The people who build vending and change machines keep asking us for a coin hopper they can just drop in. You tip in loose coins of one kind, the machine switches the hopper on, and coins come out of one side singly. It sends one pulse for each coin that has really left, and the machine cuts the power when it has counted enough. The coin is brass, 18 mm across and 1.7 mm thick. I want room for 600 coins and at least 4 coins a second with a full load, in payouts of up to 100 with a minute's rest between them. It should say when it's running low and clear an ordinary jam by itself.

Space is tight: 145 mm wide, 170 mm deep including the outlet, 175 mm high. It sits on a thin sheet-metal shelf, so 900 g empty at most. The shelf has four M4 holes on an 80 mm square, and the outlet must be able to face any of the four sides. Supply is 12 or 24 V DC, and it may draw 1 A while running on 12 V. The harness ends in a nine-way plug at 2.5 mm pitch. Expect 0 to 50 °C and plenty of dirt off the coins, but no water. Service people have to reach the mechanism, and take the whole hopper out, without tools. They'll pull on the coin bin and lean on the outlet, so both should take 100 N.

We'd make 50,000 a year and I need it under €20 in parts and labour. We're plastics moulders: our toolroom stops at four side slides in a tool, and assembly is by hand, with no glue and nothing to adjust by eye.

---

**Loose coins rule out stacks**

Six hundred coins in stacks make 600 × 1.7 = 1,020 mm. With about 100 mm of the height left for storage, that is eleven tubes, each with its own ejector, and somebody has to load them neatly. The coins are tipped in loose, so I use a funnel over a turning disc with pockets.

A level disc could carry the last coins round on its top. I slope the deck 25 degrees, so coins slide to the low side while friction stays under tan 25 = 0.47. The funnel's low side falls 27.5 degrees toward the disc. The bowl is 120 mm square inside. It holds about 350 cm³ over the disc and roughly 450 cm³ around it. A coin is 0.43 cm³, so a half-dense heap is about 900 coins. I allow 45 N of coins on disc and cup.

**Letting one coin through**

The disc is 88 mm across, with six pockets on a 30 mm radius. Each is 19 mm at its narrowest, 1 mm over the coin. The mouths are bevelled out to 22.6 mm so that the last coins tip in, and a crest on the dome stirs the heap. The disc's underside runs 2.3 mm above the floor: one coin (1.7 mm) passes, two (3.4 mm) don't.

At the exit something must turn the coin outward. A fixed finger would catch coins when the disc runs backward to clear a jam. I use a 9.5 mm steel ball standing 2 mm out of the floor on a leaf spring. It yields from 4.3 N and can sink 2.5 mm, which is out of the way.

**A gate that also counts**

A light beam across the outlet would collect dirt and could see a coin that falls back. Instead, the coin squeezes between a fixed plate and a roller on a sprung pawl. At rest that gap is 13.7 mm. An 18 mm coin swings the pawl 21 degrees, and the slot allows 30. From 16 degrees a flag on the pawl darkens a light barrier under the floor. The pulse comes when the beam clears, as the pawl snaps back behind the coin.

The pawl's spring is 0.8 mm wire, 4.5 turns, wound up 60 degrees. That gives about 29 N·mm, or 2.3 N at the 12.5 mm arm. The plate is 2 mm stainless steel, because every coin rubs its edge. The roller is a 683 ball bearing.

**Forty-nine to one, in line with the disc**

Four coins a second need 40 rpm at the disc. A 10 W motor at 12 V draws 0.83 A, which fits the 1 A limit. It runs at 4,300 rpm unloaded, so it needs a large reduction. A worm would waste about half of that power. A spur train puts the whole load on one tooth: 2 N·m at a 21.6 mm radius is 93 N, or about 72 MPa on a 0.6 module tooth 5 mm wide, too much for acetal. Two planetary stages share it among three planets, 26 N a mesh. With 12, 30 and 72 teeth each stage gives 1 + 72/12 = 7, so 49 in all. At 3,200 rpm that makes 65 rpm and 6.5 coins a second.

The motor's constant is 12 V / 450 rad/s = 0.027 N·m/A. I reverse it at 1.3 A, where the disc has 0.027 × 1.3 × 49 = 1.7 N·m. I size the drive for 2 N·m. The disc's weight and the coins' rest on a needle thrust bearing, and the shaft runs in a sintered bush.

**24 volts in short bursts**

A switching converter would run cool but costs more. Payouts are short, so a Darlington transistor on a heat sink drops 24 V to 12 V. At 0.89 A, the board's own current included, it loses 12 × 0.89 = 10.7 W, and at 9 K/W that would settle 96 K above the air. It can't run for ever. A hundred coins take 25 s at the slowest allowed rate, and a thermistor cuts the motor off if the sink gets too hot. The main board's small components aren't modelled.

With the hopper off its bracket, fingers reach the sink through the open base and could be burnt. A moulded guard therefore covers it, with slots at most 4 mm wide and the sink at least 2.5 mm behind its outer face. It is glass-filled nylon, since ABS could soften there. The guard slows the air, so the sink runs hotter than my sums for a bare one, and the heat tests are run with it on.

**Off without tools, yet good for 100 N**

Plain snap hooks that hold 100 N would need a harder pull than that at every service. The cup hangs instead on four steel studs in keyholes. Push the lock button down 5 mm, slide the cup 9 mm uphill and lift. The disc then lifts out too. The button's bolt stands 4.3 mm above the wall's edge behind the cup.

Two brass plates in the funnel sense the coin level. Their blades dip through the deck onto contact springs, so no lead goes to the cup.

The bracket is screwed to the shelf and has two lugs and a sprung catch. All four walls of the body have the same three holes for them, so the outlet can face any side. A press through the round hole frees the hopper.

**Pieces for a moulding shop**

At 50,000 a year the housing, the gears and most moving pieces are moulded:

- Body, cup and chute are ABS. The body needs openings in all four walls, which uses all four slides; the cup needs two.
- The platform carries the drive, the coin gate and the boards in one piece of glass-filled nylon. In die-cast zinc its deck and floor alone, 35 cm³, would add about 190 g, a fifth of the 900 g allowed.
- Disc, planets, pawl, bridge and button are acetal, for sliding. Ring gears and pinion are nylon, so that unlike plastics mesh.
- Springs, contacts and the insert plate are stamped or coiled, the studs headed, the shaft turned. Bearings, bush, ball and pins are standard; the motor is a 385 size, ordered with a knurled shaft.

Nineteen thread-forming screws of one diameter, 2.9 mm, hold the mechanism, boards, guard and housing.

**Order of assembly**

1. Press bush and studs into the platform. From below add ball, leaf springs, pawl and sensor board.
2. Press the shaft into its carrier and fit it. Add the thrust bearing and drive in the cross pin, which keeps it on.
3. Stack rings, planets, sun carrier and base, and screw them on. Insert the motor with its pinion and twist its holder home.
4. Screw the guard over the heat sink on the main board. Add the board, then lower the platform into the body, over the lock button and its spring, and screw it down.
5. Fit insert plate, bridge, disc and chute. Press the level contacts into the cup, slide it on and clip in the bracket.

Pegs, dowels, shoulders and screws set the positions, so nothing is glued or adjusted. The motor fits two ways round, so its red tag is turned to a mark. The upper ring gear fits three ways, and the assembler must put its rib under the ball.

**Check against the brief**

- Size: met in place. 131 mm wide over the button (limit 145), 154 mm deep with the chute (170), 155.5 mm high (175).
- Mass: to be tested. I estimate about 710 g.
- 600 coins: met, about 900.
- 4 coins a second, full: to be tested. I estimate 5.
- 1 A on 12 V: to be tested. I estimate 0.89 A. A jam draws 1.3 A before the motor reverses, and a start up to its 3 A stall current. To the buyer: does the supply allow that briefly?
- 100 coins in one go: to be tested on 24 V at 50 °C. I expect about two minutes before cut-out. In repeated payouts of 25 s with a minute's rest the sink still averages 96 × 25 / 85 = 28 K above the air when bare, and more under its guard, and the air in the housing warms too, so a long series, to be tested as well, may reach the cut-out. If it does, a switching converter must replace the transistor, at a higher price.
- One pulse a coin: missed in one rare case. If an overload starts a reversal just as a coin leaves, that coin can go uncounted. The board therefore stops the motor and lets the pawl settle before it reverses, so that a coin past the roller is pushed out and counted. It ignores the beam while the disc runs backward, since a coin short of the roller then slips back and clears it too; the pause has to be tested with both. The machine must also cut the power within about 20 ms of the pulse, or another coin may follow; to be tested, once the buyer has told us whether it can.
- Clearing jams: to be tested. A coin can wedge upright in a pocket, and only the reversal frees it. The 1.3 A trip is low on purpose, since a hot motor, behind the board's fuse and shunt, may stall at little more.
- Low-level signal: to be tested, with the catches of its contacts.
- M4 holes, four directions: met, with four 4.5 mm holes on an 80 mm square and the same catch and lug holes in each wall. Nine-way plug: met if it is a JST XA, which the buyer has yet to confirm.
- Removal without tools: met only where the machine opens for service. The hopper tips about 11 degrees off its bracket, which swings its top 155 × sin 11° = 30 mm sideways, past the 145 mm. The cup needs about 30 mm above it to lift off, past the 175 mm. To the buyer: does the machine open that far above the hopper and on the side away from the catch, and can a finger reach the catch?
- Reaching the mechanism without tools: met for the disc and coin track, missed for the gearbox and boards, which need a screwdriver. The platform's four screws must become catches turned by hand, sunk in the deck because the cup slides over them, so that the platform lifts out with both. These must pass the 100 N pull on the cup, and the body must keep hold of the lock button and its spring, which only the platform holds in. The heat sink's guard stays on when the platform is out. The catches and the hold on the button aren't in the model yet: it still has the four screws.
- Dirt: four 6 mm floor holes drop it clear of the boards; to be tested, as is the range of 0 to 50 °C.
- 100 N on the outlet: to be tested. At 28.5 mm out it pulls each chute screw with about 164 N, some 4 MPa on the thread in the ABS. It also loads the bracket's catch.
- 100 N on the cup: to be tested at the bolt, the studs, the platform's screws and the bracket's catch.
- Four slides, no glue, nothing adjusted by eye: met.
- €20: not costed. Parts and labour must be priced before release. Moulded gears, the linear regulator and the single diameter of thread-forming screw serve it.

Other weak spots are the motor's radio noise, which is unmeasured, the sun carrier's end play, the bridge's clips, and whether a coin can slip past the roller. All four have to be tested before we release the tools. Disc and plate suit only coins close to this size.

design.py (build123d, millimetres) builds the pieces and their assembly, and ends with product, the parts list, where each made piece names the folder of its shop programs. Its other words: bodies: what moves as one, the first standing still; joins: how the copies of a body hold; joints: a tree, each at 0 in the pose drawn; after: joints that move first; holds_by: the pair that keeps a setting, or hand, or load; loose: taken away before the rest moves; stops: copies that meet at the end of a range; couples: gears, screws, belts and cables; springs: their two ends; cables: drawn only; order: each copy with the way it comes from, and how far; show: about six seconds of the product at work; stands: false if it is held, hung or bolted down; mounted: what a wall, door or bench holds; prop: only held or worked on; planet: wheels on a carrier; bends: pressed aside as the other moves; part_of: the larger machine; carries: the load of its use; yearly: how many are made in a year; spec: the ratings, loads, sizes and flows of such a product; turn: leaves its place by turning; aside: pushed off its place meanwhile. Part 1 of 2:

FILE: design.py
"""Coin payout hopper for coins of 18 mm: a pocketed disc on a sloping platform, turned through a planetary gearbox."""
from math import acos, asin, copysign, cos, degrees, hypot, pi, radians, sin, sqrt, tan

from build123d import *


WALL, DRAFT, LEAST_DRAFT = 2.5, 1, 0.55
PLAY, PRESS, KNURL_PRESS = 0.2, 0.08, 0.04
SCREW_D, PILOT, CLEAR, BOSS = 2.9, 2.3, 3.2, 6.4  # ST2.9 thread-forming screws
COIN_D, COIN_T = 18, 1.7
GATE_RELIEF = (6.4, 0.6)  # width and depth of a pocket that clears the next piece's gate

# Body, in the product's frame
BODY, CORNER, BODY_WALL, SLOPE, DECK_Z = 121, 5, 2.2, 25, 87
CATCH_D, CATCH_Z = 14, 11.5
LUG_R, LUG_Z, LUG_PITCH = 3.5, 9.5, 80
LABEL, LABEL_Z = (90, 23), 41
LOCK_COIL, LOCK_WIRE, LOCK_SPRING_X = 3, 0.35, 1.6 - BODY / 2
LOCK_SLOT, LOCK_SEAT, LOCK_LOW, LOCK_TRAVEL = 3.4, 90, 93, 5
LOCK_W, LOCK_T, LOCK_WEB, LOCK_TOP = 14, 3, 105, 119.5
LOCK_RIB_L, LOCK_RIB_T, LOCK_RIB_H, LOCK_RIB_TOP, LOCK_STOP = 90, 3, 4, 112, LOCK_LOW - LOCK_TRAVEL

# Deck: x runs down the slope, z = 0 is the body's top face
FLOOR = -10  # of the coin track
EXIT_X, EXIT_W, EXIT_H, SILL = 4.5, 47.4, 4, FLOOR - 0.5
CHUTE_W, CHUTE_T, CHUTE_LOW, CHUTE_HIGH, CHUTE_PITCH, CHUTE_SCREW_Z, CHUTE_EAR = 71, 8, -14.5, 3.3, 61, -5.8, 2.5
HOOD = [(0, 47.8, 0.4), (14, 47, 0.1), (28.5, 43, -4.8)]  # distance from the body, width, roof
STUDS = [(x, y) for x in (-55, 46) for y in (-51.5, 51.5)]
STUD_HEAD, STUD_NECK, STUD_SHANK, STUD_H = 9.5, 5, 4, 3.7
KEYHOLE_D, KEYHOLE_RUN, KEYHOLE_END = 10.5, 9, 0.3
DECK_SCREWS, DECK_SEAT, DECK_PAD, WELL_X = [(x, y) for x in (-52, 57) for y in (-37, 37)], -3.8, 2, -1  # upright
DECK_CLEAR = 3.4  # ISO 273 medium
PLATFORM, PLATFORM_X, TUB_WALL = (124.6, 114), 0.6, 2.2
DISC_X, DISC_Y = -4, 10

# Cup
CUP, RIM, RIM_H, HEIGHT, FLANGE, FLANGE_T = 125, 130, 5, 155.5, 120.6, 3.9
CROWN = 0.6  # the flange's top falls to both sides, as draft for the slides
THROAT_R, FOOT_R, FOOT_AT = 43, 46.5, (12, DISC_Y)
# The funnel's height at the throat and its rise, at each 30 degrees from the low side; its high side stands clear of the studs and the slides
FUNNEL = [(0.9, 1.2), (2, 1.05), (4.5, 0.7), (5.5, 0.3), (6.5, 0.12), (7.2, 0.1), (7.5, 0.1), (7.2, 0.16), (6.5, 0.31), (5.5, 0.42), (4.5, 0.87), (2, 1.08)]
CUP_SLOT_AT, CUP_SLOT = (-43.5, 4), (10, 6.5)
RAMP_X, RAMP_Z, RAMP_SLOPE = 42, 76, 27.5  # a flat in the funnel's low side, steeper than coins can lie on
CONTACT_YS, CONTACT_L, CONTACT_W, CONTACT_T, CONTACT_R, CONTACT_SUNK = (DISC_Y - 7.5, DISC_Y + 7.5), 19, 10, 1, 1, 0.7  # two plates in the ramp
BLADE_X, BLADE_W, BLADE_R, BLADE_RAMP, BLADE_DIP, BLADE_BARB, BLADE_BOSS_Z = 50, 4, 0.6, 15, 4.5, 0.3, 74  # each plate's blade dips through the platform
WIPER_T, WIPER_W, WIPER_L, WIPER_ROOT, WIPER_BEND = 0.2, 6, 16, 4, 16  # the contact springs under the blades
WIPER_PRELOAD = 6  # degrees that they are bent further than they sit: 0.9 N
WIPER_CHEEK, WIPER_NOTCH = 1.3, 1  # each lies in a notch of its boss

# Disc and coin track, about the disc's axis
DISC_R, DISC_TOP, DISC_UNDER, DISC_WALL, RECESS_R = 44, -0.5, FLOOR + 2.3, 1.6, 44.5  # the rim lies under the cup's throat
POCKETS, POCKET_R, DISC_TURN = 6, 30, -14
POCKET_D = COIN_D + 1  # a little wider, so that the smallest coin drops in
MOUTH_D, MOUTH_OUT, MOUTH_H = 22.6, 1.5, 2  # each mouth is bevelled out to the throat, so that the last coins tip in
DOME = [(0, 10.5), (4, 9.7), (8, 6.8), (12, 2.2), (17, DISC_TOP)]
RIDGE, RIDGE_T, RIDGE_ANGLE = [(0, 14), (3, 13.4), (6.5, 11.6), (10, 11), (14, 8), (17.5, DISC_TOP - 1)], 3.4, 75  # a wavy crest stirs the coins
RIB_T, RIB_END, GROOVE_W = 2, FLOOR + 0.5, 7.4  # the groove lets the ribs pass the ball
TAIL = [(31.7, 29), (37.2, 34.5), (42.6, 41.5)]  # radius and degrees behind each pocket
UNDER, EDGE_Y = FLOOR - WALL, -PLATFORM[1] / 2 - DISC_Y
PASSAGE = [(-11, -27), (-11, EDGE_Y), (30, EDGE_Y), (30, -56), (40, -56), (40, -27)]
LEAD_IN, DIRT_HOLES = [(-11, -44.8), (-22, -38), (-11, -38)], (-25, 170, 195, 220)  # dirt falls clear of the boards and the heat sink
PLATE_T, PLATE_TIP_X, PLATE_NOSE, PEGS, PEG_D = 2, 35.4, (19.3, -47), [(32.5, -38.5), (30, -49)], 3  # for coins of 18 to 19 mm
BRIDGE_UNDER, COIN_AT, COIN_WAY, COIN_RUN = SILL + EXIT_H, (11.2, -38.4), -92.5, 80
BRIDGE_GATE_X = 26  # on the lip, behind the chute
CLIP_W, CLIP_T, CLIP_BACK, CLIP_BARB, CLIP_ROOM, CLIP_LEFT, CLIP_RIGHT = 4, 1.2, 0.3, 0.6, 2.5, -48.5, -44  # the bridge's clips
BALL_D, BALL_TRACK, BALL_ANGLE, BALL_UP = 9.5, 27, -77, 2  # 5 mm inside the coins' centres, so it meets them 35 degrees outward
LEAF_T, LEAF_W, LEAF_L, LEAF_ROOT, LEAF_BEND, LEAF_R, LEAF_SEAT = 0.4, 7, 30, 4.5, 6, 2, 4.2
LEAF_PRELOAD = 7  # degrees that it is bent further than it sits (13 free, 6 fitted): 4.3 N on the ball
PIVOT, POST_D, HUB_D, HUB_END = (6, -60), 6, 9.4, -22
PAWL_ARM, PAWL_REST, PAWL_SWING, PAWL_TOP, PIN_D, PIN_L, PIN_BOSS = 12.5, 105, 30, UNDER - 0.7, 3, 12, 7.6  # dowel pin ISO 2338
ROLLER_D, ROLLER_H, ROLLER_RING, ROLLER_Z = 7, 3, 4.3, FLOOR - 0.6  # ball bearing 683
FLAG_R, FLAG_ARC, BEAM_ANGLE, COUNT_SWING = 15, 23, 19, 16  # a coin swings the pawl 21 degrees; the beam is dark from 16, and the coin is counted as it clears again
WIRE, COIL_R, COIL_PITCH, COIL_TURNS, COIL_Z, LEG, SPRING_POST = 0.8, 5.3, 0.9, 4.5, -21.2, 13, 4
SENSOR_Z, SENSOR_BOX, SENSOR_SCREWS = -27, (11, -66, 42, -34), [(19, -39), (37.5, -54.3)]
SENSOR_PADS, SENSOR_RELIEF = [(17 + 3.6 * k, -63.5) for k in range(4)], (35, -40)

# Drive, about the disc's axis
MODULE, SUN, PLANET, SHIFT, BACKLASH, FACE, TOOTH_LEAD = 0.6, 12, 30, 0.25, 0.1, 5, 0.7
RING = SUN + 2 * PLANET
ORBIT, STAGE_RATIO = MODULE * (SUN + PLANET) / 2, 1 + RING / SUN
RING_TOP, STAGE, RING_R, EAR_R, EAR_D, DOWEL_D, PLANET_PIN, CARRIER_R = -20, 8, 25.3, 27.5, 8, 5.2, 4, 16.5
SOCKET, SOCKET_H = (DOWEL_D + 0.6, DOWEL_D + 0.1), 1.4
SHAFT_D, SHAFT_TOP, NOSE_Z, SEAT_D, SPIGOT_D, SPIGOT_L, DISC_FIT = 8, 7, 1, 7, 3, 5, 0.1
JOURNAL_D = SHAFT_D - 0.04  # runs free in the standard bush's 8 G7 bore, which closes as it is pressed in
ROLL_PIN, PIN_SLOT = (3, 20), (3.8, 22.5)  # spring pin ISO 8752, longer than the thrust bearing's bore, which it keeps on; the disc's slot takes it 3.5 across, 20.5 long and 1 off centre
BUSH_D, BUSH_L, THRUST_BORE, THRUST_D, THRUST_H = 11, 10, 17, 30, 4  # sintered bush 8 x 11 x 10, needle thrust bearing AXK 1730 between washers AS 1730
MOTOR_D, MOTOR_L, MOTOR_BOSS, MOTOR_SHAFT, MOTOR_HOLES, MOTOR_TAGS = 27.7, 38, 10, 2.3, 16, 20  # 385 size
HOLDER_R, BAYONET_R, BAYONET_W, BAYONET_TURN, DETENT_ANGLE = 15.8, 19, 8, 35, 116
HOOK_NEAR, HOOK_FAR, DETENT_L, DETENT_NOSE, DETENT_W, DETENT_TAB = HOLDER_R + 0.4, BAYONET_R + 0.3, 13, 2.5, 4, 6
DETENT_RIB_W, DETENT_RIB_H, DETENT_RIB_LEAD = 2.4, 1.25, 0.4  # the holder's rib, and its height at the locking and the leading side
THRUST_TOP = FLOOR + THRUST_H
BUSH_SHOULDER, MOTOR_PLAY = THRUST_TOP - BUSH_L - 1, 0.3
CARRIER_TOP, HUB_TOP = RING_TOP - 0.1, BUSH_SHOULDER - 0.3
CARRIER_UNDER, BASE_TOP = CARRIER_TOP - WALL, RING_TOP - 2 * STAGE
PLANET_TOP, MOTOR_FACE = CARRIER_UNDER - PLAY, BASE_TOP - WALL
CROSS_Z, BAYONET_SEAT, MOTOR_END = THRUST_TOP + PLAY + ROLL_PIN[0] / 2, MOTOR_FACE - 3, MOTOR_FACE - MOTOR_L
EAR_SEAT, BALL_SINK = MOTOR_FACE + 1, FLOOR + BALL_UP - BALL_D - RING_TOP

# Main board: x as in the product, y is the height
BOARD_T, BOARD_Y, BOARD_HALF, BOARD_LOW, BOARD_SHOULDER = 1.6, 52, 56, 20, -46
BOARD_LUGS, BOARD_LUG_Y, BOARD_LUG_Z, BOARD_LUG_L = (-41, 42), BOARD_Y - BOARD_T - DISC_Y, -21, 8.5  # about the disc's axis
HOST_PLUG, PLUG_WINDOW = (-46.8, 76), (15, 30)  # JST XA: nine ways at 2.5 mm, keyed and latching; the window leaves room for a fingertip
SINK_AT, SINK_SIZE, SINK_WEB, SINK_HOLE, SINK_PITCH = (25.5, 29.5), (35, 12.7, 50.8), 1.8, 18.3, 25.4  # its guard passes the body's screw boss on the way in
GUARD_GAP, GUARD_WALL, GUARD_PITCH, GUARD_SLOT, GUARD_BAND, GUARD_BOSS_L = 1.5, 1.5, 46, (4, 7), 4, 9  # slots: width and pitch
TAB_T, LEGS_OUT, LEG_PITCH = 1.3, 2.9, 2.54  # TO-220
MOTOR_PLUG, SENSOR_PLUG, LEVEL_PLUG = [(x, BOARD_LOW + 9.3) for x in (-51, -41.5, -27)]  # JST XH at 2.5 mm, facing the open base

# Bracket
BRACKET, BRACKET_H, BRACKET_WINDOW, BRACKET_HOLES, CATCH_ARM, CATCH_T = 115.8, 6, 60, 80, 40, 1.6
LUG_TOP, CATCH_X, CATCH_PEG = LUG_Z - 0.7, PLAY - BRACKET / 2, CATCH_D - 0.5

DECK = Pos(0, 0, DECK_Z) * Rot(0, SLOPE, 0)
AXIS = DECK * Pos(DISC_X, DISC_Y)
CHUTE = DECK * Pos(EXIT_X, -BODY / 2) * Rot(90, 0, 0)
RAMP = Pos(RAMP_X, 0, RAMP_Z) * Rot(0, -RAMP_SLOPE, 0)
CONTACT = RAMP * Pos(0, 0, -CONTACT_SUNK)
BOARD = Pos(0, BOARD_Y) * Rot(90, 0, 0)
SINK = BOARD * Pos(*SINK_AT, BOARD_T)
TAB = Pos(0, -SINK_WEB / 2, SINK_HOLE) * Rot(90, 0, 0)  # on the heat sink
CLIPS = [Pos(PASSAGE[0][0], CLIP_LEFT) * Rot(0, 0, 180), Pos(PASSAGE[4][0], CLIP_RIGHT)]  # on the passage's walls, x into the wall
ON_FLOOR = (Align.CENTER, Align.CENTER, Align.MIN)


def polar(r, angle, about=(0, 0)):
    return about[0] + r * cos(radians(angle)), about[1] + r * sin(radians(angle))


def point(frame, x, y, z=0):
    return (frame * Pos(x, y, z)).position


def thirds(r, start=0):
    return [polar(r, start + 120 * k) for k in range(3)]


def from_disc(places):
    return [(x - DISC_X, y - DISC_Y) for x, y in places]


def post(places, d, z0, z1, mode=Mode.ADD, draft=DRAFT, frame=Location()):
    """Round bosses or holes, d across at z0, that narrow by the draft toward z1."""
    h = abs(z1 - z0)
    with Locations([frame * Pos(x, y, z0) * Rot(180 * (z1 < z0), 0, 0) for x, y in places]):
        if draft:
            Cone(d / 2, d / 2 - h * tan(radians(draft)), h, align=ON_FLOOR, mode=mode)
        else:
            Cylinder(d / 2, h, align=ON_FLOOR, mode=mode)


def hole(places, d, z0, z1, draft=0, frame=Location()):
    post(places, d, z0, z1, Mode.SUBTRACT, draft, frame)


def drafted(z0, z1, mode=Mode.ADD, draft=DRAFT):
    """Draws the last sketch out from z0 to z1, narrowing by the draft."""
    with Locations((0, 0, z0)):
        shape = extrude(amount=abs(z1 - z0), taper=draft, mode=Mode.PRIVATE)
        add(shape if z1 > z0 else shape.mirror(Plane.XY), mode=mode)


def block(x0, x1, y0, y1, z0, z1, mode=Mode.ADD, draft=0):
    add(Pos((x0 + x1) / 2, (y0 + y1) / 2) * Face.make_rect(abs(x1 - x0), abs(y1 - y0)))
    drafted(z0, z1, mode, draft)


def gear(teeth, shift, thinner=BACKLASH / 2, above=1, below=1.25):
    """Involute outline, 20 degrees, with round roots and a tooth on +x."""
    pitch_r, pressure = MODULE * teeth / 2, radians(20)
    base, tip, root = pitch_r * cos(pressure), pitch_r + MODULE * (above + shift), pitch_r - MODULE * (below - shift)
    involute = lambda a: tan(a) - a
    half = lambda r: degrees((pi / 2 + 2 * shift * tan(pressure) - thinner / MODULE) / teeth + involute(pressure) - involute(acos(min(base / r, 1))))
    foot = root + 0.3 * MODULE
    flank = [foot, (max(base, foot) + tip) / 2, tip]
    with BuildSketch() as outline:
        with BuildLine():
            for a in (360 * k / teeth for k in range(teeth)):
                ThreePointArc([polar(r, a - half(r)) for r in flank])
                Line(polar(tip, a - half(tip)), polar(tip, a + half(tip)))
                ThreePointArc([polar(r, a + half(r)) for r in flank])
                ThreePointArc(polar(foot, a + half(foot)), polar(root, a + 180 / teeth), polar(foot, a + 360 / teeth - half(foot)))
        make_face()
    return outline.sketch


BALL_AT, BALL_Z = polar(BALL_TRACK, BALL_ANGLE), FLOOR + BALL_UP - BALL_D / 2
LEAF_SCREW = (BALL_AT[0] + LEAF_L, BALL_AT[1])
SEAT_DEPTH = sqrt(BALL_D**2 - LEAF_SEAT**2) / 2
LEAF_Z = BALL_Z - SEAT_DEPTH / cos(radians(LEAF_BEND)) - (LEAF_L - LEAF_ROOT) * tan(radians(LEAF_BEND))
LEAF_ARM = (LEAF_L - LEAF_ROOT) / cos(radians(LEAF_BEND)) + SEAT_DEPTH * tan(radians(LEAF_BEND))
PIN_AT, PIN_FOOT = polar(PAWL_ARM, PAWL_REST, PIVOT), ROLLER_Z + ROLLER_H - PIN_L
FLAG_SPAN = (BEAM_ANGLE - COUNT_SWING - FLAG_ARC, BEAM_ANGLE - COUNT_SWING)
SLIDE_OFF = KEYHOLE_RUN + (KEYHOLE_D / 2 + sin(radians(SLOPE))) / cos(radians(SLOPE)) - STUD_NECK / 2
CONTACT_LEAN = CONTACT_T * tan(radians(RAMP_SLOPE))  # a plate's low end leans out so far in its upright bed
BLADE_YS = [y - CONTACT_W / 2 - 1.5 * CONTACT_T for y in CONTACT_YS]
BLADE_ROOT = (BLADE_X - point(CONTACT, 0, 0, -CONTACT_T).X) / cos(radians(RAMP_SLOPE))
BLADE_ROOT_W = BLADE_W / cos(radians(RAMP_SLOPE))
WIPER_X = (BLADE_X + BLADE_R + (BLADE_DIP - BLADE_R) * sin(radians(SLOPE))) / cos(radians(SLOPE))
WIPER_Z = -BLADE_DIP - (WIPER_L - WIPER_ROOT) * tan(radians(WIPER_BEND))
WIPER_ARM = (WIPER_L - WIPER_ROOT) / cos(radians(WIPER_BEND))
WIPER_SCREWS = [(WIPER_X, y + side * (WIPER_L - CONTACT_T / 2)) for y, side in zip(BLADE_YS, (-1, 1))]
COIL_END = PAWL_REST - 90 + degrees(asin((COIL_R + (PIN_BOSS + WIRE) / 2) / PAWL_ARM))
COIL_START = COIL_END - 360 * COIL_TURNS
BOARD_SCREWS = [point(AXIS, x, 0, BOARD_LUG_Z) for x in BOARD_LUGS]
SEATS = [point(DECK, x, y, DECK_SEAT) for x, y in DECK_SCREWS]
SINK_PINS = [(SINK_AT[0] + s * SINK_PITCH / 2, SINK_AT[1]) for s in (-1, 1)]
GUARD_SCREWS = [(SINK_AT[0] + s * GUARD_PITCH / 2, SINK_AT[1]) for s in (-1, 1)]
CHUTE_SCREWS = [(s * CHUTE_PITCH / 2, CHUTE_SCREW_Z) for s in (-1, 1)]
SIDES = [Rot(0, 0, 90 * k) * Pos(0, -BODY / 2) * Rot(-90, 0, 180) for k in range(4)]  # on each wall, z inward and y up


def body_room(wall=BODY_WALL):
    with BuildPart() as room:
        with BuildSketch():
            RectangleRounded(BODY - 2 * wall, BODY - 2 * wall, CORNER - wall)
        drafted(0, 125, draft=LEAST_DRAFT)
    return room.part

def make_body():
    with BuildPart() as inside:
        add(body_room())
        with BuildPart(mode=Mode.SUBTRACT):  # screw bosses under the platform
            for x, y, z in SEATS:
                post([(x, y)], BOSS + 0.3, z - DECK_PAD, z - DECK_PAD - 9)
                block(x, copysign(BODY / 2, x), y - 1.1, y + 1.1, z - DECK_PAD, z - DECK_PAD - 8, draft=DRAFT)
            for x, z in CHUTE_SCREWS:
                at = point(CHUTE, x, z)
                with BuildSketch(Plane.XZ.offset(BODY / 2)), Locations((at.X, at.Z + 5)):
                    SlotCenterToCenter(10, BOSS, rotation=90)
                extrude(amount=-7.5)
            split(bisect_by=Plane(DECK).offset(-WALL), keep=Keep.BOTTOM)
    with BuildPart() as body:
        with BuildSketch():
            RectangleRounded(BODY, BODY, CORNER)
        extrude(amount=120)
        split(bisect_by=Plane(DECK), keep=Keep.BOTTOM)
        add(inside.part, mode=Mode.SUBTRACT)
        for side in SIDES:
            hole([(0, CATCH_Z)], CATCH_D, 0, 3, frame=side)
            hole([(0, CATCH_Z)], CATCH_D + 2.6, 0, 1.5, draft=45, frame=side)
            with BuildSketch(Plane(side)), Locations((-LUG_PITCH / 2, LUG_Z), (LUG_PITCH / 2, LUG_Z)):
                Circle(LUG_R)
                Rectangle(2 * LUG_R, LUG_R, align=(Align.CENTER, Align.MIN), mode=Mode.SUBTRACT)
            extrude(amount=3, mode=Mode.SUBTRACT)
        with BuildSketch(Plane(SIDES[1])), Locations((0, LABEL_Z)):
            Rectangle(*LABEL)
        extrude(amount=0.5, mode=Mode.SUBTRACT)
        with BuildSketch(Plane(CHUTE)):  # coin exit
            Rectangle(EXIT_W, -2 * SILL)
        extrude(amount=-3.5, mode=Mode.SUBTRACT)
        hole(CHUTE_SCREWS, PILOT, 0, -8, frame=CHUTE)
        for x, y, z in SEATS:
            hole([(x, y)], PILOT + 0.1, z - DECK_PAD - 9, z - DECK_PAD, draft=LEAST_DRAFT)
        wall = -BODY / 2
        block(wall, wall + 4, -LOCK_SLOT / 2, LOCK_SLOT / 2, LOCK_SEAT, 120, Mode.SUBTRACT)  # lock button's slot
        with BuildSketch(Plane(SIDES[3])), Locations((0, LOCK_STOP)):  # ribs stiffen the slotted wall and stop the button
            Rectangle(LOCK_RIB_L, LOCK_RIB_T, align=(Align.CENTER, Align.MAX))
        extrude(amount=-LOCK_RIB_H - 0.5, taper=LEAST_DRAFT)
        with BuildSketch(Plane(SIDES[3])), Locations((0, LOCK_STOP - 1)), GridLocations(LOCK_W + 2 * LOCK_RIB_T, 0, 2, 1):
            Rectangle(LOCK_RIB_T, LOCK_RIB_TOP - LOCK_STOP + 1, align=(Align.CENTER, Align.MIN))
        extrude(amount=-LOCK_RIB_H, taper=LEAST_DRAFT)
        block(wall, wall + 3.5, BOARD_Y - PLUG_WINDOW[0], BOARD_Y, HOST_PLUG[1] + 5 - PLUG_WINDOW[1], HOST_PLUG[1] + 5, Mode.SUBTRACT)  # window for the host's plug
    return body.part


def under_funnel(lift):
    """All that lies under the funnel's outer face, or under a face lift above it."""
    def ring(r):
        points = [(*polar(r, 30 * k), z + rise * (r - THROAT_R - WALL) + lift * hypot(1, rise)) for k, (z, rise) in enumerate(FUNNEL)]
        return Edge.make_spline(points, periodic=True, parameters=list(range(len(points) + 1)))
    return AXIS * Solid.extrude(Face.make_surface_from_curves(ring(THROAT_R - 2), ring(130)), (0, 0, -250))


def bowl(inset):
    """The square bowl with its funnel bottom, inset from the cup's outer faces."""
    with BuildPart() as solid:
        with BuildSketch():
            RectangleRounded(CUP - 2 * inset, CUP - 2 * inset, CORNER - 1 - inset)
        drafted(HEIGHT, 60, draft=LEAST_DRAFT)
        add(under_funnel(inset), mode=Mode.SUBTRACT)
    return solid.part


def crown():
    """The flange's section, drawn out down the slope."""
    fall = tan(radians(CROWN))
    with BuildPart() as plate:
        with BuildSketch(Plane(DECK * Rot(90, 90, 0))):
            Polygon((-BODY, 0), (BODY, 0), (BODY, FLANGE_T - (BODY - DISC_Y) * fall), (DISC_Y, FLANGE_T), (-BODY, FLANGE_T - (BODY + DISC_Y) * fall), align=None)
        extrude(amount=BODY, both=True)
    return plate.part

def make_cup():
    centre, deck = [(0, 0)], Plane(DECK)
    with BuildPart() as flange:
        add(crown())
        with BuildSketch():
            RectangleRounded(FLANGE, FLANGE, CORNER)
            for x, y in STUDS:  # keyholes, cut straight down
                with Locations((point(DECK, x, y).X, y)):
                    SlotCenterPoint((2.5 + KEYHOLE_END, 0), (KEYHOLE_END, 0), STUD_NECK + PLAY, mode=Mode.SUBTRACT)
                with Locations((point(DECK, x + KEYHOLE_RUN, y, STUD_H + 1).X, y)):
                    Circle(KEYHOLE_D / 2, mode=Mode.SUBTRACT)
        drafted(50, 130, Mode.INTERSECT, draft=0)
    with BuildPart() as hollow:  # the foot is cored out from below
        post([FOOT_AT], 2 * (FOOT_R - WALL), 55, 100)
        hole(centre, 2 * (THROAT_R + WALL), -30, 40, frame=AXIS)
        split(bisect_by=Plane((14, 0, DECK_Z), z_dir=(1, 0, -0.03)), keep=Keep.TOP)
        add(under_funnel(0), mode=Mode.INTERSECT)
        for y in BLADE_YS:  # a boss round each contact's blade
            block(BLADE_X - 2, BODY / 2, y - 2.3, y + 2.3, BLADE_BOSS_Z + 9, BLADE_BOSS_Z, Mode.SUBTRACT, DRAFT)
            block(BLADE_X - 1, BLADE_X + BLADE_W + 0.6, y - 1.5, y + 1.5, 55, BLADE_BOSS_Z, draft=LEAST_DRAFT)
    with BuildPart() as beds:  # for the contacts' plates and their bends
        for y, blade in zip(CONTACT_YS, BLADE_YS):
            with BuildSketch(Plane(CONTACT)), Locations(((CONTACT_L - CONTACT_LEAN) / 2, y)):
                Rectangle(CONTACT_L + CONTACT_LEAN + PLAY, CONTACT_W + PLAY)
            extrude(amount=4, dir=(0, 0, 1))
            with BuildSketch(Plane(CONTACT).offset(-CONTACT_T)), Locations((BLADE_ROOT - 1.2, blade + CONTACT_T / 2)):
                Rectangle(BLADE_ROOT_W + 1.4, 2 * CONTACT_T + 2 * PLAY, align=(Align.MIN, Align.CENTER))
            extrude(amount=5, dir=(0, 0, 1))
            half = (CONTACT_T - KNURL_PRESS) / 2
            block(BLADE_X + PRESS / 2, BLADE_X + BLADE_W - PRESS / 2, blade - half, blade + half, BLADE_BOSS_Z, RAMP_Z + 6)
    with BuildPart() as slot:
        with BuildSketch(), Locations(CUP_SLOT_AT):
            SlotOverall(*CUP_SLOT)
        drafted(135, 105)
        split(bisect_by=deck.offset(FLANGE_T + 1), keep=Keep.TOP)
        hole(centre, 2 * THROAT_R + 3, 0, 30, frame=AXIS)  # the throat's wall stays whole
    with BuildPart() as cup:
        post([FOOT_AT], 2 * FOOT_R, 55, 110)
        post(centre, 2 * (THROAT_R + WALL), 0, 14, draft=0, frame=AXIS)
        add(bowl(0))
        split(bisect_by=deck.offset(1), keep=Keep.TOP)
        add(flange.part)
        with BuildSketch():
            RectangleRounded(RIM, RIM, CORNER + 1)
        drafted(HEIGHT, HEIGHT - RIM_H)
        add(bowl(WALL).split(Plane(RAMP)), mode=Mode.SUBTRACT)
        with BuildSketch():  # rebate for an extension
            RectangleRounded(RIM - 2 * WALL, RIM - 2 * WALL, CORNER + 1 - WALL)
        drafted(HEIGHT, HEIGHT - WALL, Mode.SUBTRACT)
        hole(centre, 2 * THROAT_R, -60, 30, frame=AXIS)
        add([hollow.part, slot.part, beds.part], mode=Mode.SUBTRACT)
    return cup.part


def track():
    """The coin track in plan: the disc's recess and the passage to the exit."""
    with BuildSketch() as plan:
        Circle(RECESS_R)
        Polygon(PASSAGE, align=None)
        Polygon(LEAD_IN[::-1], align=None)
    return plan.sketch


def sockets():
    """Three radial slots: their flanks centre the next piece's dowels, however much it has shrunk or swollen."""
    with BuildSketch() as plan, PolarLocations(EAR_R, 3):
        SlotOverall(*SOCKET)
    return plan.sketch


def make_platform():
    plan, slots, centre = track(), sockets(), [(0, 0)]
    posts = [(LEAF_SCREW, LEAF_Z), *((at, SENSOR_Z) for at in SENSOR_SCREWS)]
    level = Plane(Rot(0, -SLOPE, 0))
    with BuildPart() as well:  # a well with a level floor for each upright screw
        post([(WELL_X, 0)], 11, -DECK_SEAT, -6)
        split(bisect_by=level.offset(-DECK_PAD), keep=Keep.TOP)
    with BuildPart() as seat_room:
        post([(WELL_X, 0)], 8, -DECK_SEAT, -3)
        split(bisect_by=level, keep=Keep.TOP)
        post(centre, DECK_CLEAR, 0, -DECK_PAD, draft=0, frame=level.location)  # square to the floor, so that the head bears all round
    with BuildPart() as platform:
        with BuildSketch(), Locations(from_disc([(PLATFORM_X, 0)])):
            RectangleRounded(*PLATFORM, 3)
        drafted(0, -WALL, draft=0)
        with BuildSketch():
            offset(plan, TUB_WALL + 3)
            offset(amount=-3)
        drafted(0, UNDER)
        post([polar(COIL_R + (WIRE + SPRING_POST) / 2, COIL_START, polar(LEG - 2, COIL_START - 90, PIVOT))], SPRING_POST + 0.4, -WALL, HUB_END - 2, draft=LEAST_DRAFT)
        block(-60, 60, EDGE_Y - 5, EDGE_Y + 0.15, UNDER, 0, Mode.SUBTRACT, draft=0.7)
        with BuildSketch():
            offset(plan, -FLOOR * tan(radians(DRAFT)), kind=Kind.ARC)
        drafted(0, FLOOR, Mode.SUBTRACT)
        post(centre, 2 * RING_R, UNDER, RING_TOP)  # gearbox skirt
        hole(centre, 2 * RING_R - 4.6, RING_TOP, UNDER, draft=DRAFT)
        post(thirds(EAR_R), EAR_D, UNDER, RING_TOP)
        add(slots)
        drafted(RING_TOP, RING_TOP + SOCKET_H, Mode.SUBTRACT, draft=0)
        hole(thirds(EAR_R), PILOT, RING_TOP, UNDER + 1)
        post(centre, BUSH_D + 5, UNDER, BUSH_SHOULDER)
        post(centre, THRUST_BORE - PLAY, FLOOR, THRUST_TOP - 0.3, draft=0)  # centres the thrust bearing
        hole(centre, BUSH_D - PRESS, 0, THRUST_TOP - BUSH_L)  # the bush is shut in between this shoulder and the roll pin
        hole(centre, SHAFT_D + 0.8, 0, RING_TOP)
        post([BALL_AT], BALL_D + 4.5, UNDER, RING_TOP)
        x, y = BALL_AT  # a notch in the ball's boss keeps the leaf from turning
        block(x - LEAF_W / 2 - 0.6, x + 10, y - LEAF_W / 2 - 0.3, y + LEAF_W / 2 + 0.3, RING_TOP, BALL_Z - 3, Mode.SUBTRACT, DRAFT)
        seat = 2 * sqrt((BALL_D / 2) ** 2 - (FLOOR - 0.5 - BALL_Z) ** 2)
        hole([BALL_AT], seat, FLOOR, RING_TOP)
        hole([BALL_AT], seat + 1.6, FLOOR - 1.3, FLOOR - 0.5, draft=45)
        hole([BALL_AT], seat + 1.6, FLOOR - 1.3, RING_TOP)
        post([PIVOT], HUB_D, UNDER, PAWL_TOP + PLAY, draft=0)
        post([PIVOT], POST_D, PAWL_TOP + PLAY, HUB_END - PLAY, draft=LEAST_DRAFT)
        hole([PIVOT], PILOT + 0.1, HUB_END - PLAY, UNDER + 1, draft=LEAST_DRAFT)
        with BuildSketch():  # the slot's ends stop the pawl
            SlotArc(Edge.make_circle(PAWL_ARM, Plane((*PIVOT, 0)), PAWL_REST + 1, PAWL_REST + PAWL_SWING - 1), PIN_BOSS + 0.45)
        drafted(FLOOR, UNDER, Mode.SUBTRACT, draft=0)
        for at, z in posts:
            post([at], BOSS + 0.3, UNDER, z)
            hole([at], PILOT + 0.1, z, UNDER + 1, draft=LEAST_DRAFT)
        for x, y in from_disc(WIPER_SCREWS):  # the notch's cheeks keep the contact spring from turning
            half, reach = (WIPER_W + PLAY) / 2, (BOSS + 0.3) / 2
            block(x - half - WIPER_CHEEK, x + half + WIPER_CHEEK, y - reach, y + reach, -WALL, WIPER_Z - WIPER_NOTCH, draft=DRAFT)
            block(x - half, x + half, y - reach, y + reach, WIPER_Z - WIPER_NOTCH, WIPER_Z, Mode.SUBTRACT)
        hole(from_disc(WIPER_SCREWS), PILOT + 0.1, WIPER_Z, -1, draft=LEAST_DRAFT)
        for x, y in from_disc([(BLADE_X / cos(radians(SLOPE)), y) for y in BLADE_YS]):  # the blades slide in these slots
            block(x - SLIDE_OFF - PLAY, x + BLADE_W + 2, y - 1.5, y + 1.5, 0, -WALL, Mode.SUBTRACT)
        post(from_disc(STUDS), STUD_SHANK + 3.6, -WALL, -7.5)
        hole(from_disc(STUDS), STUD_SHANK - KNURL_PRESS, 0, -8)
        with Locations([(x, y, DECK_SEAT) for x, y in from_disc(DECK_SCREWS)]):
            add(well.part)
            add(seat_room.part, mode=Mode.SUBTRACT)
        hole(PEGS, PEG_D + PLAY, FLOOR, UNDER)
        with BuildSketch(), Locations(CLIPS):
            Rectangle(CLIP_ROOM, CLIP_W + 1, align=(Align.MAX, Align.CENTER))
        drafted(FLOOR, UNDER, Mode.SUBTRACT, draft=0)
        hole([polar(38, a) for a in DIRT_HOLES], 6, FLOOR, UNDER)
        for x in BOARD_LUGS:
            block(x - 5, x + 5, BOARD_LUG_Y - BOARD_LUG_L, BOARD_LUG_Y - 5, -WALL, BOARD_LUG_Z - 4.5, draft=LEAST_DRAFT)
            post([(x, -BOARD_LUG_Z)], BOSS + 0.3, BOARD_LUG_Y - 6, BOARD_LUG_Y, frame=Rot(-90, 0, 0))
            hole([(x, -BOARD_LUG_Z)], PILOT, BOARD_LUG_Y, BOARD_LUG_Y - BOARD_LUG_L, frame=Rot(-90, 0, 0))
    return platform.part


def make_disc():
    def skin(depth, rim, bottom):
        with BuildPart() as solid:
            with BuildSketch(Plane.XZ):
                with BuildLine():
                    top = Spline([(r, z - depth) for r, z in DOME], tangents=[(1, 0), (1, 0)])
                    Polyline(top @ 1, (rim, DISC_TOP - depth), (rim + (0.1 if depth else -0.15), bottom), (0, bottom), top @ 0)
                make_face()
            revolve()
        return solid.part

    pockets, centre, hub_end = [polar(POCKET_R, 360 * k / POCKETS) for k in range(POCKETS)], [(0, 0)], THRUST_TOP + 0.4
    outside, inside = skin(0, DISC_R, DISC_UNDER), skin(WALL, DISC_R - DISC_WALL - 0.1, DISC_UNDER)
    with BuildPart() as ridge:
        with BuildSketch(Plane.XZ):
            with BuildLine():
                crest = Spline([(-r, z) for r, z in RIDGE[:0:-1]] + RIDGE)
                Line(crest @ 1, crest @ 0)
            make_face()
        extrude(amount=RIDGE_T, both=True)
        block(-DISC_R, DISC_R, -RIDGE_T / 2, RIDGE_T / 2, DISC_TOP - 1, RIDGE[0][1] + 1, Mode.INTERSECT, 2 * DRAFT)
    with BuildPart() as mouth:
        with BuildSketch(Plane.XY.offset(DISC_TOP)), Locations((POCKET_R + MOUTH_OUT, 0)):
            Circle(MOUTH_D / 2)
        with BuildSketch(Plane.XY.offset(DISC_TOP - MOUTH_H)), Locations(pockets[0]):
            Circle(POCKET_D / 2 - 0.1)
        loft()
    with BuildPart() as disc:
        add([outside, Rot(0, 0, RIDGE_ANGLE) * ridge.part])
        with BuildPart(mode=Mode.SUBTRACT):  # cored from below round the hub
            add(inside)
            hole(centre, SHAFT_D + 4.6, DOME[0][1], hub_end, DRAFT)
            with BuildSketch():  # walls round the roll pin, out to the bearing's ring
                Rectangle(THRUST_D - DISC_WALL, PIN_SLOT[0] + 4)
                Rectangle(PIN_SLOT[1] - 0.5, PIN_SLOT[0] - 0.5, mode=Mode.SUBTRACT)
            drafted(DOME[0][1], hub_end, Mode.SUBTRACT, LEAST_DRAFT)
            for r, end in ((THRUST_D / 2 - DISC_WALL / 2, THRUST_TOP), (TAIL[0][0], DISC_UNDER)):  # one ring stands on the bearing, one ties the tails
                with BuildSketch():
                    Circle(r + DISC_WALL / 2 + 0.1)
                    Circle(r - DISC_WALL / 2 - 0.1, mode=Mode.SUBTRACT)
                drafted(2, end, Mode.SUBTRACT, LEAST_DRAFT)
        post(pockets, POCKET_D + 2 * RIB_T + 0.5, DISC_TOP - 1, RIB_END)
        with BuildPart(mode=Mode.SUBTRACT):  # the pockets' inner parts reach down as ribs, which turn a loaded coin outward
            post(centre, 2 * DISC_R, DISC_UNDER, FLOOR, draft=0)
            hole(centre, 2 * BALL_TRACK - GROOVE_W, DISC_UNDER, FLOOR)
        with BuildSketch(), PolarLocations(0, POCKETS):  # swept tails push it over the ball's flank and past the pawl
            SlotArc(Edge.make_three_point_arc(*(polar(*at) for at in TAIL)), RIB_T + 0.15)
        drafted(DISC_TOP - 1, RIB_END, draft=LEAST_DRAFT)
        hole(pockets, POCKET_D + 0.3, FLOOR, 0, draft=DRAFT)
        with PolarLocations(0, POCKETS):
            add(mouth.part, mode=Mode.SUBTRACT)
        hole(centre, SHAFT_D + DISC_FIT, DISC_UNDER, NOSE_Z + 0.5)  # two short seats, far apart, hold the disc square
        hole(centre, SEAT_D + 2 * DISC_FIT, NOSE_Z, SHAFT_TOP + 0.5, LEAST_DRAFT)
        block(-PIN_SLOT[1] / 2, PIN_SLOT[1] / 2, -PIN_SLOT[0] / 2, PIN_SLOT[0] / 2, DISC_UNDER, CROSS_Z + 2.5, Mode.SUBTRACT)
    return disc.part


def plate_outline():
    """Its edge from tip to nose backs the coin against the pawl."""
    right, low, high = PASSAGE[4][0] - PLAY, PASSAGE[4][1] + PLAY, PASSAGE[5][1] - PLAY
    with BuildSketch() as plan:
        Polygon((PLATE_TIP_X, high), PLATE_NOSE, (PASSAGE[3][0], low), (right, low), (right, high), align=None)
        with Locations(CLIPS[1]):
            Rectangle(2 * CLIP_ROOM + 2, CLIP_W + 3, mode=Mode.SUBTRACT)
        fillet(plan.vertices(), 1.5)
    return plan.sketch


def make_insert_plate():
    outline = plate_outline()
    with BuildPart() as plate:
        add(outline)
        extrude(amount=PLATE_T)
        hole(PEGS, PEG_D + PLAY, 0, PLATE_T)
    return plate.part

def make_bridge():
    pad, side = plate_outline(), PASSAGE[0][0] + PLAY
    with BuildSketch() as plan:
        Polygon(PASSAGE, align=None)
        with Locations((EXIT_X - DISC_X, -BODY / 2 - DISC_Y)):  # the lip closes the body's notch down to the exit slot
            Rectangle(EXIT_W, EDGE_Y + BODY / 2 + DISC_Y, align=(Align.CENTER, Align.MIN))
        Circle(RECESS_R, mode=Mode.SUBTRACT)
        offset(amount=-PLAY, kind=Kind.INTERSECTION)
    with BuildPart() as clip:  # hooks under the floor; its 45 degree back lets go at a firm pull
        with BuildSketch(Plane.XZ):
            inner, crest = -CLIP_BACK - CLIP_T, UNDER - CLIP_BARB - 0.1
            Polygon((-2 * CLIP_BACK, 0), (inner - 0.15, 0), (inner, crest - 1.8), (-CLIP_BACK, crest - 1.8), (CLIP_BARB, crest - 0.2), (CLIP_BARB, crest),
                    (-CLIP_BACK, crest + CLIP_BARB + CLIP_BACK), align=None)
        extrude(amount=CLIP_W / 2, both=True)
    with BuildPart() as bridge:
        add(plan.sketch)
        drafted(0, BRIDGE_UNDER)
        with BuildSketch():
            offset(plan.sketch, -1.8, kind=Kind.INTERSECTION, mode=Mode.ADD)
        drafted(0, BRIDGE_UNDER + 2, Mode.SUBTRACT)
        fillet(bridge.faces().filter_by(Plane.XY).sort_by(Axis.Z)[1].edges(), 0.8)
        with BuildSketch():
            offset(pad, -0.4)
        drafted(BRIDGE_UNDER, FLOOR + PLATE_T, draft=0)
        block(side + 0.2, side + 2.2, EDGE_Y + 1, CLIP_LEFT - CLIP_W, BRIDGE_UNDER, FLOOR, draft=DRAFT)
        post(PEGS, PEG_D, FLOOR + PLATE_T, UNDER + 0.8, draft=0)
        post(PEGS, PEG_D, UNDER + 0.8, UNDER, draft=40)  # the points find the plate's holes
        with BuildSketch(), Locations(CLIPS):
            Rectangle(4 * CLIP_BACK, CLIP_W)
        drafted(0, BRIDGE_UNDER, Mode.SUBTRACT, draft=0)
        with Locations(CLIPS):
            add(clip.part)
    return bridge.part


def hood(inset):
    """The chute's hood, open below; inset from its roof and sides."""
    with BuildPart() as solid:
        for z, width, roof in HOOD:
            with BuildSketch(Plane.XY.offset(z)), Locations((0, roof - inset)):
                Rectangle(width - 2 * inset, roof - inset - CHUTE_LOW - z * tan(radians(DRAFT)), align=(Align.CENTER, Align.MAX))
        loft(ruled=True)
    return solid.part


def make_chute():
    with BuildPart() as chute:
        with BuildSketch(), Locations((0, (CHUTE_LOW + CHUTE_HIGH) / 2)):
            RectangleRounded(CHUTE_W, CHUTE_HIGH - CHUTE_LOW, 1.5)
        drafted(0, CHUTE_T)
        with BuildPart(mode=Mode.SUBTRACT):  # cored from behind
            block(1.8 - CHUTE_W / 2, CHUTE_W / 2 - 1.8, CHUTE_LOW + 1.8, CHUTE_HIGH - 1.4, 0, CHUTE_T - 2, draft=DRAFT)
            block(-EXIT_W / 2 - 0.4, EXIT_W / 2 + 0.4, CHUTE_LOW, HOOD[0][2] + 0.2, CHUTE_T, 0, Mode.SUBTRACT, DRAFT)
            for x, y in CHUTE_SCREWS:
                block(x - 4.8, x + 4.8, y - 4.8, y + 4.8, CHUTE_T, 0, Mode.SUBTRACT, DRAFT)
        add(hood(0))
        add(hood(2.2), mode=Mode.SUBTRACT)
        with BuildSketch(), Locations((BRIDGE_GATE_X + DISC_X - EXIT_X, HOOD[0][2] - 1)):  # clears the bridge's gate
            Rectangle(GATE_RELIEF[0], 4)
        drafted(0, GATE_RELIEF[1], Mode.SUBTRACT)
        hole(CHUTE_SCREWS, CLEAR, 0, CHUTE_T)
        hole(CHUTE_SCREWS, 7, CHUTE_T, CHUTE_EAR, draft=DRAFT)
    return chute.part

def make_pawl():
    pin, centre, arm_under = [polar(PAWL_ARM, PAWL_REST)], [(0, 0)], PAWL_TOP - WALL
    with BuildPart() as pawl:
        with BuildSketch():
            SlotCenterPoint(Vector(pin[0]) / 2, pin[0], PIN_BOSS - 2)
            Polygon((0, -3), *(polar(FLAG_R + 1.2, a) for a in (FLAG_SPAN[0], sum(FLAG_SPAN) / 2, FLAG_SPAN[1])), (0, 3), align=None)
        drafted(PAWL_TOP, arm_under, draft=0)
        with BuildSketch():  # flag for the light barrier
            SlotArc(Edge.make_circle(FLAG_R, Plane.XY, FLAG_SPAN[0] + 3, FLAG_SPAN[1] - 3), 1.6)
        drafted(arm_under, arm_under - 6.5)
        post(centre, HUB_D, PAWL_TOP, HUB_END)
        post(pin, PIN_BOSS + 0.15, PAWL_TOP, PIN_FOOT - 1.2)
        post(pin, PIN_BOSS, PAWL_TOP, ROLLER_Z - 0.3, draft=0)  # wider than the roller, so that it takes the blow at the slot's ends
        post(pin, ROLLER_RING, ROLLER_Z - 0.3, ROLLER_Z, draft=0)
        hole(centre, POST_D + PLAY, PAWL_TOP, HUB_END, draft=LEAST_DRAFT)
        hole(pin, PIN_D - PRESS, ROLLER_Z, PIN_FOOT)
    return pawl.part


def pawl_spring_path():
    coil = Rot(0, 0, COIL_START) * Edge.make_helix(COIL_PITCH, COIL_PITCH * COIL_TURNS, COIL_R)
    return [Edge.make_line(coil @ 0 + polar(LEG, COIL_START - 90), coil @ 0), coil, Edge.make_line(coil @ 1, coil @ 1 + polar(LEG, COIL_END + 90))]


def make_pawl_spring():
    path = Wire(pawl_spring_path())
    with BuildPart() as spring:
        with BuildSketch(Plane(path @ 0, z_dir=path % 0)):
            Circle(WIRE / 2)
        sweep(path=path, is_frenet=True)
    return spring.part


def leaf(thickness, width, root, arm, bend):
    """A strip with a screw hole and one bend; it ends half its width beyond the arm."""
    with BuildPart() as strip:
        with BuildSketch(Plane.XZ):
            with BuildLine():
                FilletPolyline((-width / 2, 0), (root, 0), polar(arm + width / 2, bend, (root, 0)), radius=LEAF_R)
                offset(amount=thickness, side=Side.RIGHT)
            make_face()
        extrude(amount=width / 2, both=True)
        hole([(0, 0)], CLEAR, 1, -1)
    return strip.part


def make_ball_spring():
    with BuildPart() as spring:
        add(leaf(LEAF_T, LEAF_W, LEAF_ROOT, LEAF_ARM, LEAF_BEND))
        hole([(LEAF_ARM, 0)], LEAF_SEAT, 1, -1, frame=Pos(LEAF_ROOT, 0) * Rot(0, -LEAF_BEND, 0))  # the ball stands through it
    return spring.part


def make_contact_spring():
    return leaf(WIPER_T, WIPER_W, WIPER_ROOT, WIPER_ARM, WIPER_BEND)


def blade_corners():
    """A level contact's blade, along and across its plate: it hangs plumb, its barb catches under the cup's boss, and its slanted end rides onto the contact spring."""
    root = [(BLADE_ROOT, -CONTACT_T), (BLADE_ROOT + BLADE_ROOT_W, -CONTACT_T)]
    low = point(DECK, WIPER_X, 0, BLADE_R - BLADE_DIP).Z - BLADE_R * tan(radians(45 + BLADE_RAMP / 2))
    catch = BLADE_BOSS_Z - PLAY
    edge = [(0, catch), (-BLADE_BARB, catch), (0, catch - 8 * BLADE_BARB), (0, low), (BLADE_W, low + BLADE_W * tan(radians(BLADE_RAMP)))]
    return [root[0], *((p.X, p.Z) for p in (point(CONTACT.inverse(), BLADE_X + x, 0, z) for x, z in edge)), root[1]]


def make_level_contact():
    with BuildPart() as contact:
        with BuildSketch(), Locations((CONTACT_L / 2, 0)):
            RectangleRounded(CONTACT_L, CONTACT_W, CONTACT_R)
        extrude(amount=CONTACT_T)
        with BuildSketch(Plane.XZ.offset(CONTACT_W / 2)):
            Polygon((BLADE_ROOT, 0), (BLADE_ROOT + BLADE_ROOT_W, 0), (BLADE_ROOT + BLADE_ROOT_W, CONTACT_T), (BLADE_ROOT, CONTACT_T), align=None)
        revolve(axis=Axis((0, -CONTACT_W / 2, -CONTACT_T), (1, 0, 0)), revolution_arc=90)
        with BuildSketch(Plane.XZ.offset(CONTACT_W / 2 + CONTACT_T)) as blade:
            Polygon(blade_corners(), align=None)
            fillet(blade.vertices().sort_by(Axis.Y)[:2], BLADE_R)
        extrude(amount=CONTACT_T)
    return contact.part


def make_lock_button():
    outer, face, inner = -BODY / 2 - PLAY, -BODY / 2 - PLAY - LOCK_T, -BODY / 2 + 3.5
    stop = lambda x: (x, DECK_Z - WALL / cos(radians(SLOPE)) - x * tan(radians(SLOPE)))
    with BuildPart() as button:
        with BuildSketch(Plane.XZ):  # bolt and thumb ledge, outside the wall
            Polygon((outer, LOCK_LOW), (outer, LOCK_TOP), (face, LOCK_TOP), (face, LOCK_WEB + 2), (face - 2, LOCK_WEB + 2),
                    (face - 2, LOCK_WEB), (face, LOCK_WEB), (face, LOCK_LOW), align=None)
        extrude(amount=LOCK_W / 2, both=True, taper=LEAST_DRAFT)
        with BuildSketch(Plane.XZ):  # the inner plate stops under the platform
            Polygon((inner, LOCK_LOW), (inner + 2, LOCK_LOW), stop(inner + 2), stop(inner), align=None)
        extrude(amount=LOCK_W / 2 - 2, both=True, taper=LEAST_DRAFT)
        block(outer - 1, inner + 1, (PLAY - LOCK_SLOT) / 2, (LOCK_SLOT - PLAY) / 2, LOCK_WEB, LOCK_WEB + 5)
    return button.part


def make_lock_spring():
    with BuildPart() as spring:
        post([(0, 0)], LOCK_COIL, 0, LOCK_WEB - LOCK_SEAT, draft=0)
        hole([(0, 0)], LOCK_COIL - 2 * LOCK_WIRE, 0, LOCK_WEB - LOCK_SEAT)
    return spring.part


def turned(*profile):
    """A round piece from its half section, (r, z) from the axis back to the axis."""
    with BuildPart() as piece:
        with BuildSketch(Plane.XZ):
            Polygon(profile, align=None)
        revolve()
    return piece.part


STUD_PROFILE = [(0, -7), (STUD_SHANK / 2 - 0.4, -7), (STUD_SHANK / 2, -6.3), (STUD_SHANK / 2, 0), (STUD_NECK / 2, 0), (STUD_NECK / 2, STUD_H),
                (STUD_HEAD / 2, STUD_H), (STUD_HEAD / 2, STUD_H + 1.6), (STUD_HEAD / 2 - 0.4, STUD_H + 2), (0, STUD_H + 2)]


def make_stud():
    return turned(*STUD_PROFILE)


def make_shaft():
    r, seat, end = JOURNAL_D / 2, SEAT_D / 2, CARRIER_UNDER - SPIGOT_L
    with BuildPart() as shaft:
        add(turned((0, end), (SPIGOT_D / 2 - 0.4, end), (SPIGOT_D / 2, end + 0.4), (SPIGOT_D / 2, CARRIER_UNDER), (seat - 0.4, CARRIER_UNDER),
                   (seat, CARRIER_UNDER + 0.4), (seat, HUB_TOP), (r, HUB_TOP), (r, NOSE_Z - 0.5), (seat, NOSE_Z), (seat, SHAFT_TOP - 0.5),
                   (seat - 0.5, SHAFT_TOP), (0, SHAFT_TOP)))
        hole([(0, 0)], ROLL_PIN[0], -r, r, frame=Pos(0, 0, CROSS_Z) * Rot(0, 0, DISC_TURN) * Rot(0, 90, 0))
    return shaft.part


def carrier():
    """A plate with the pins of three planets."""
    with BuildPart() as plate:
        with BuildSketch():
            Circle(CARRIER_R)
        drafted(CARRIER_TOP, CARRIER_UNDER, draft=0)
        post(thirds(ORBIT), PLANET_PIN, CARRIER_UNDER, PLANET_TOP - FACE + 0.1, draft=0)
    return plate.part


def make_output_carrier():
    with BuildPart() as piece:
        add(carrier())
        post([(0, 0)], SEAT_D + 7, CARRIER_TOP, HUB_TOP)
        hole([(0, 0)], SEAT_D - PRESS, HUB_TOP, CARRIER_UNDER)  # pressed on up to the shaft's shoulder
        hole([(0, 0)], SEAT_D + 0.4, HUB_TOP, HUB_TOP - 0.3, draft=45)
    return piece.part


def make_sun_carrier():
    teeth, top = gear(SUN, SHIFT), PLANET_TOP + STAGE - 0.1
    with BuildPart() as piece:
        add(carrier())
        add(teeth)
        drafted(CARRIER_TOP, top, draft=0)
        hole([(0, 0)], SPIGOT_D + PLAY, top, CARRIER_UNDER)
        hole([(0, 0)], GATE_RELIEF[0], CARRIER_UNDER, CARRIER_UNDER + GATE_RELIEF[1], DRAFT)  # clears the pinion's gate
    return piece.part


def make_planet():
    teeth = gear(PLANET, -SHIFT)
    with BuildPart() as planet:
        add(teeth)
        drafted(0, -FACE, draft=0)
        for z0, z1 in ((0, -1.6), (-FACE, 1.6 - FACE)):
            with BuildSketch():
                Circle(6.3)
                Circle(3.7, mode=Mode.SUBTRACT)
            drafted(z0, z1, Mode.SUBTRACT, draft=0)
        hole([(0, 0)], PLANET_PIN + PLAY, 0, -FACE)
    return planet.part


def make_pinion():
    teeth = gear(SUN, SHIFT)
    with BuildPart() as pinion:
        add(teeth)
        drafted(0, -FACE, draft=0)
        post([(0, 0)], MODULE * (SUN + 2 + 2 * SHIFT) + 2 * (FACE - TOOTH_LEAD), -FACE, 0, Mode.INTERSECT, 45)  # the teeth find the planets unseen
        hole([(0, 0)], MOTOR_SHAFT - PRESS, 0, -FACE)  # pressed on until the ram meets the shaft's end
    return pinion.part


def eared_plate(z0, z1):
    """The gearbox's outline, with a hollow dowel on each ear."""
    with BuildPart() as plate:
        with BuildSketch() as plan:
            Circle(RING_R)
            with Locations(thirds(EAR_R)):
                Circle(EAR_D / 2)
            fillet([v for v in plan.vertices() if abs(Vector(v).length - RING_R) < 0.01], 1)
        drafted(z0, z1)
        post(thirds(EAR_R), DOWEL_D, z0, z0 + 1.2, draft=0)
        hole(thirds(EAR_R), CLEAR, z0 + 1.2, z1)
    return plate.part


def make_ring_gear():
    gaps, slots = gear(RING, -SHIFT, -BACKLASH / 2, above=1.25, below=1), sockets()
    with BuildPart() as ring:
        add(eared_plate(0, -STAGE))
        add(slots)
        drafted(-STAGE, SOCKET_H - STAGE, Mode.SUBTRACT, draft=0)
        with BuildSketch(), PolarLocations(RING_R - 1, 1, BALL_ANGLE):  # on the upper ring this rib stops the ball
            Rectangle(BALL_TRACK - RING_R + 4, WALL, align=(Align.MIN, Align.CENTER))
        drafted(0, -STAGE)
        add(Rot(0, 0, 180 / RING) * gaps)
        drafted(0, -STAGE, Mode.SUBTRACT, draft=0)
    return ring.part
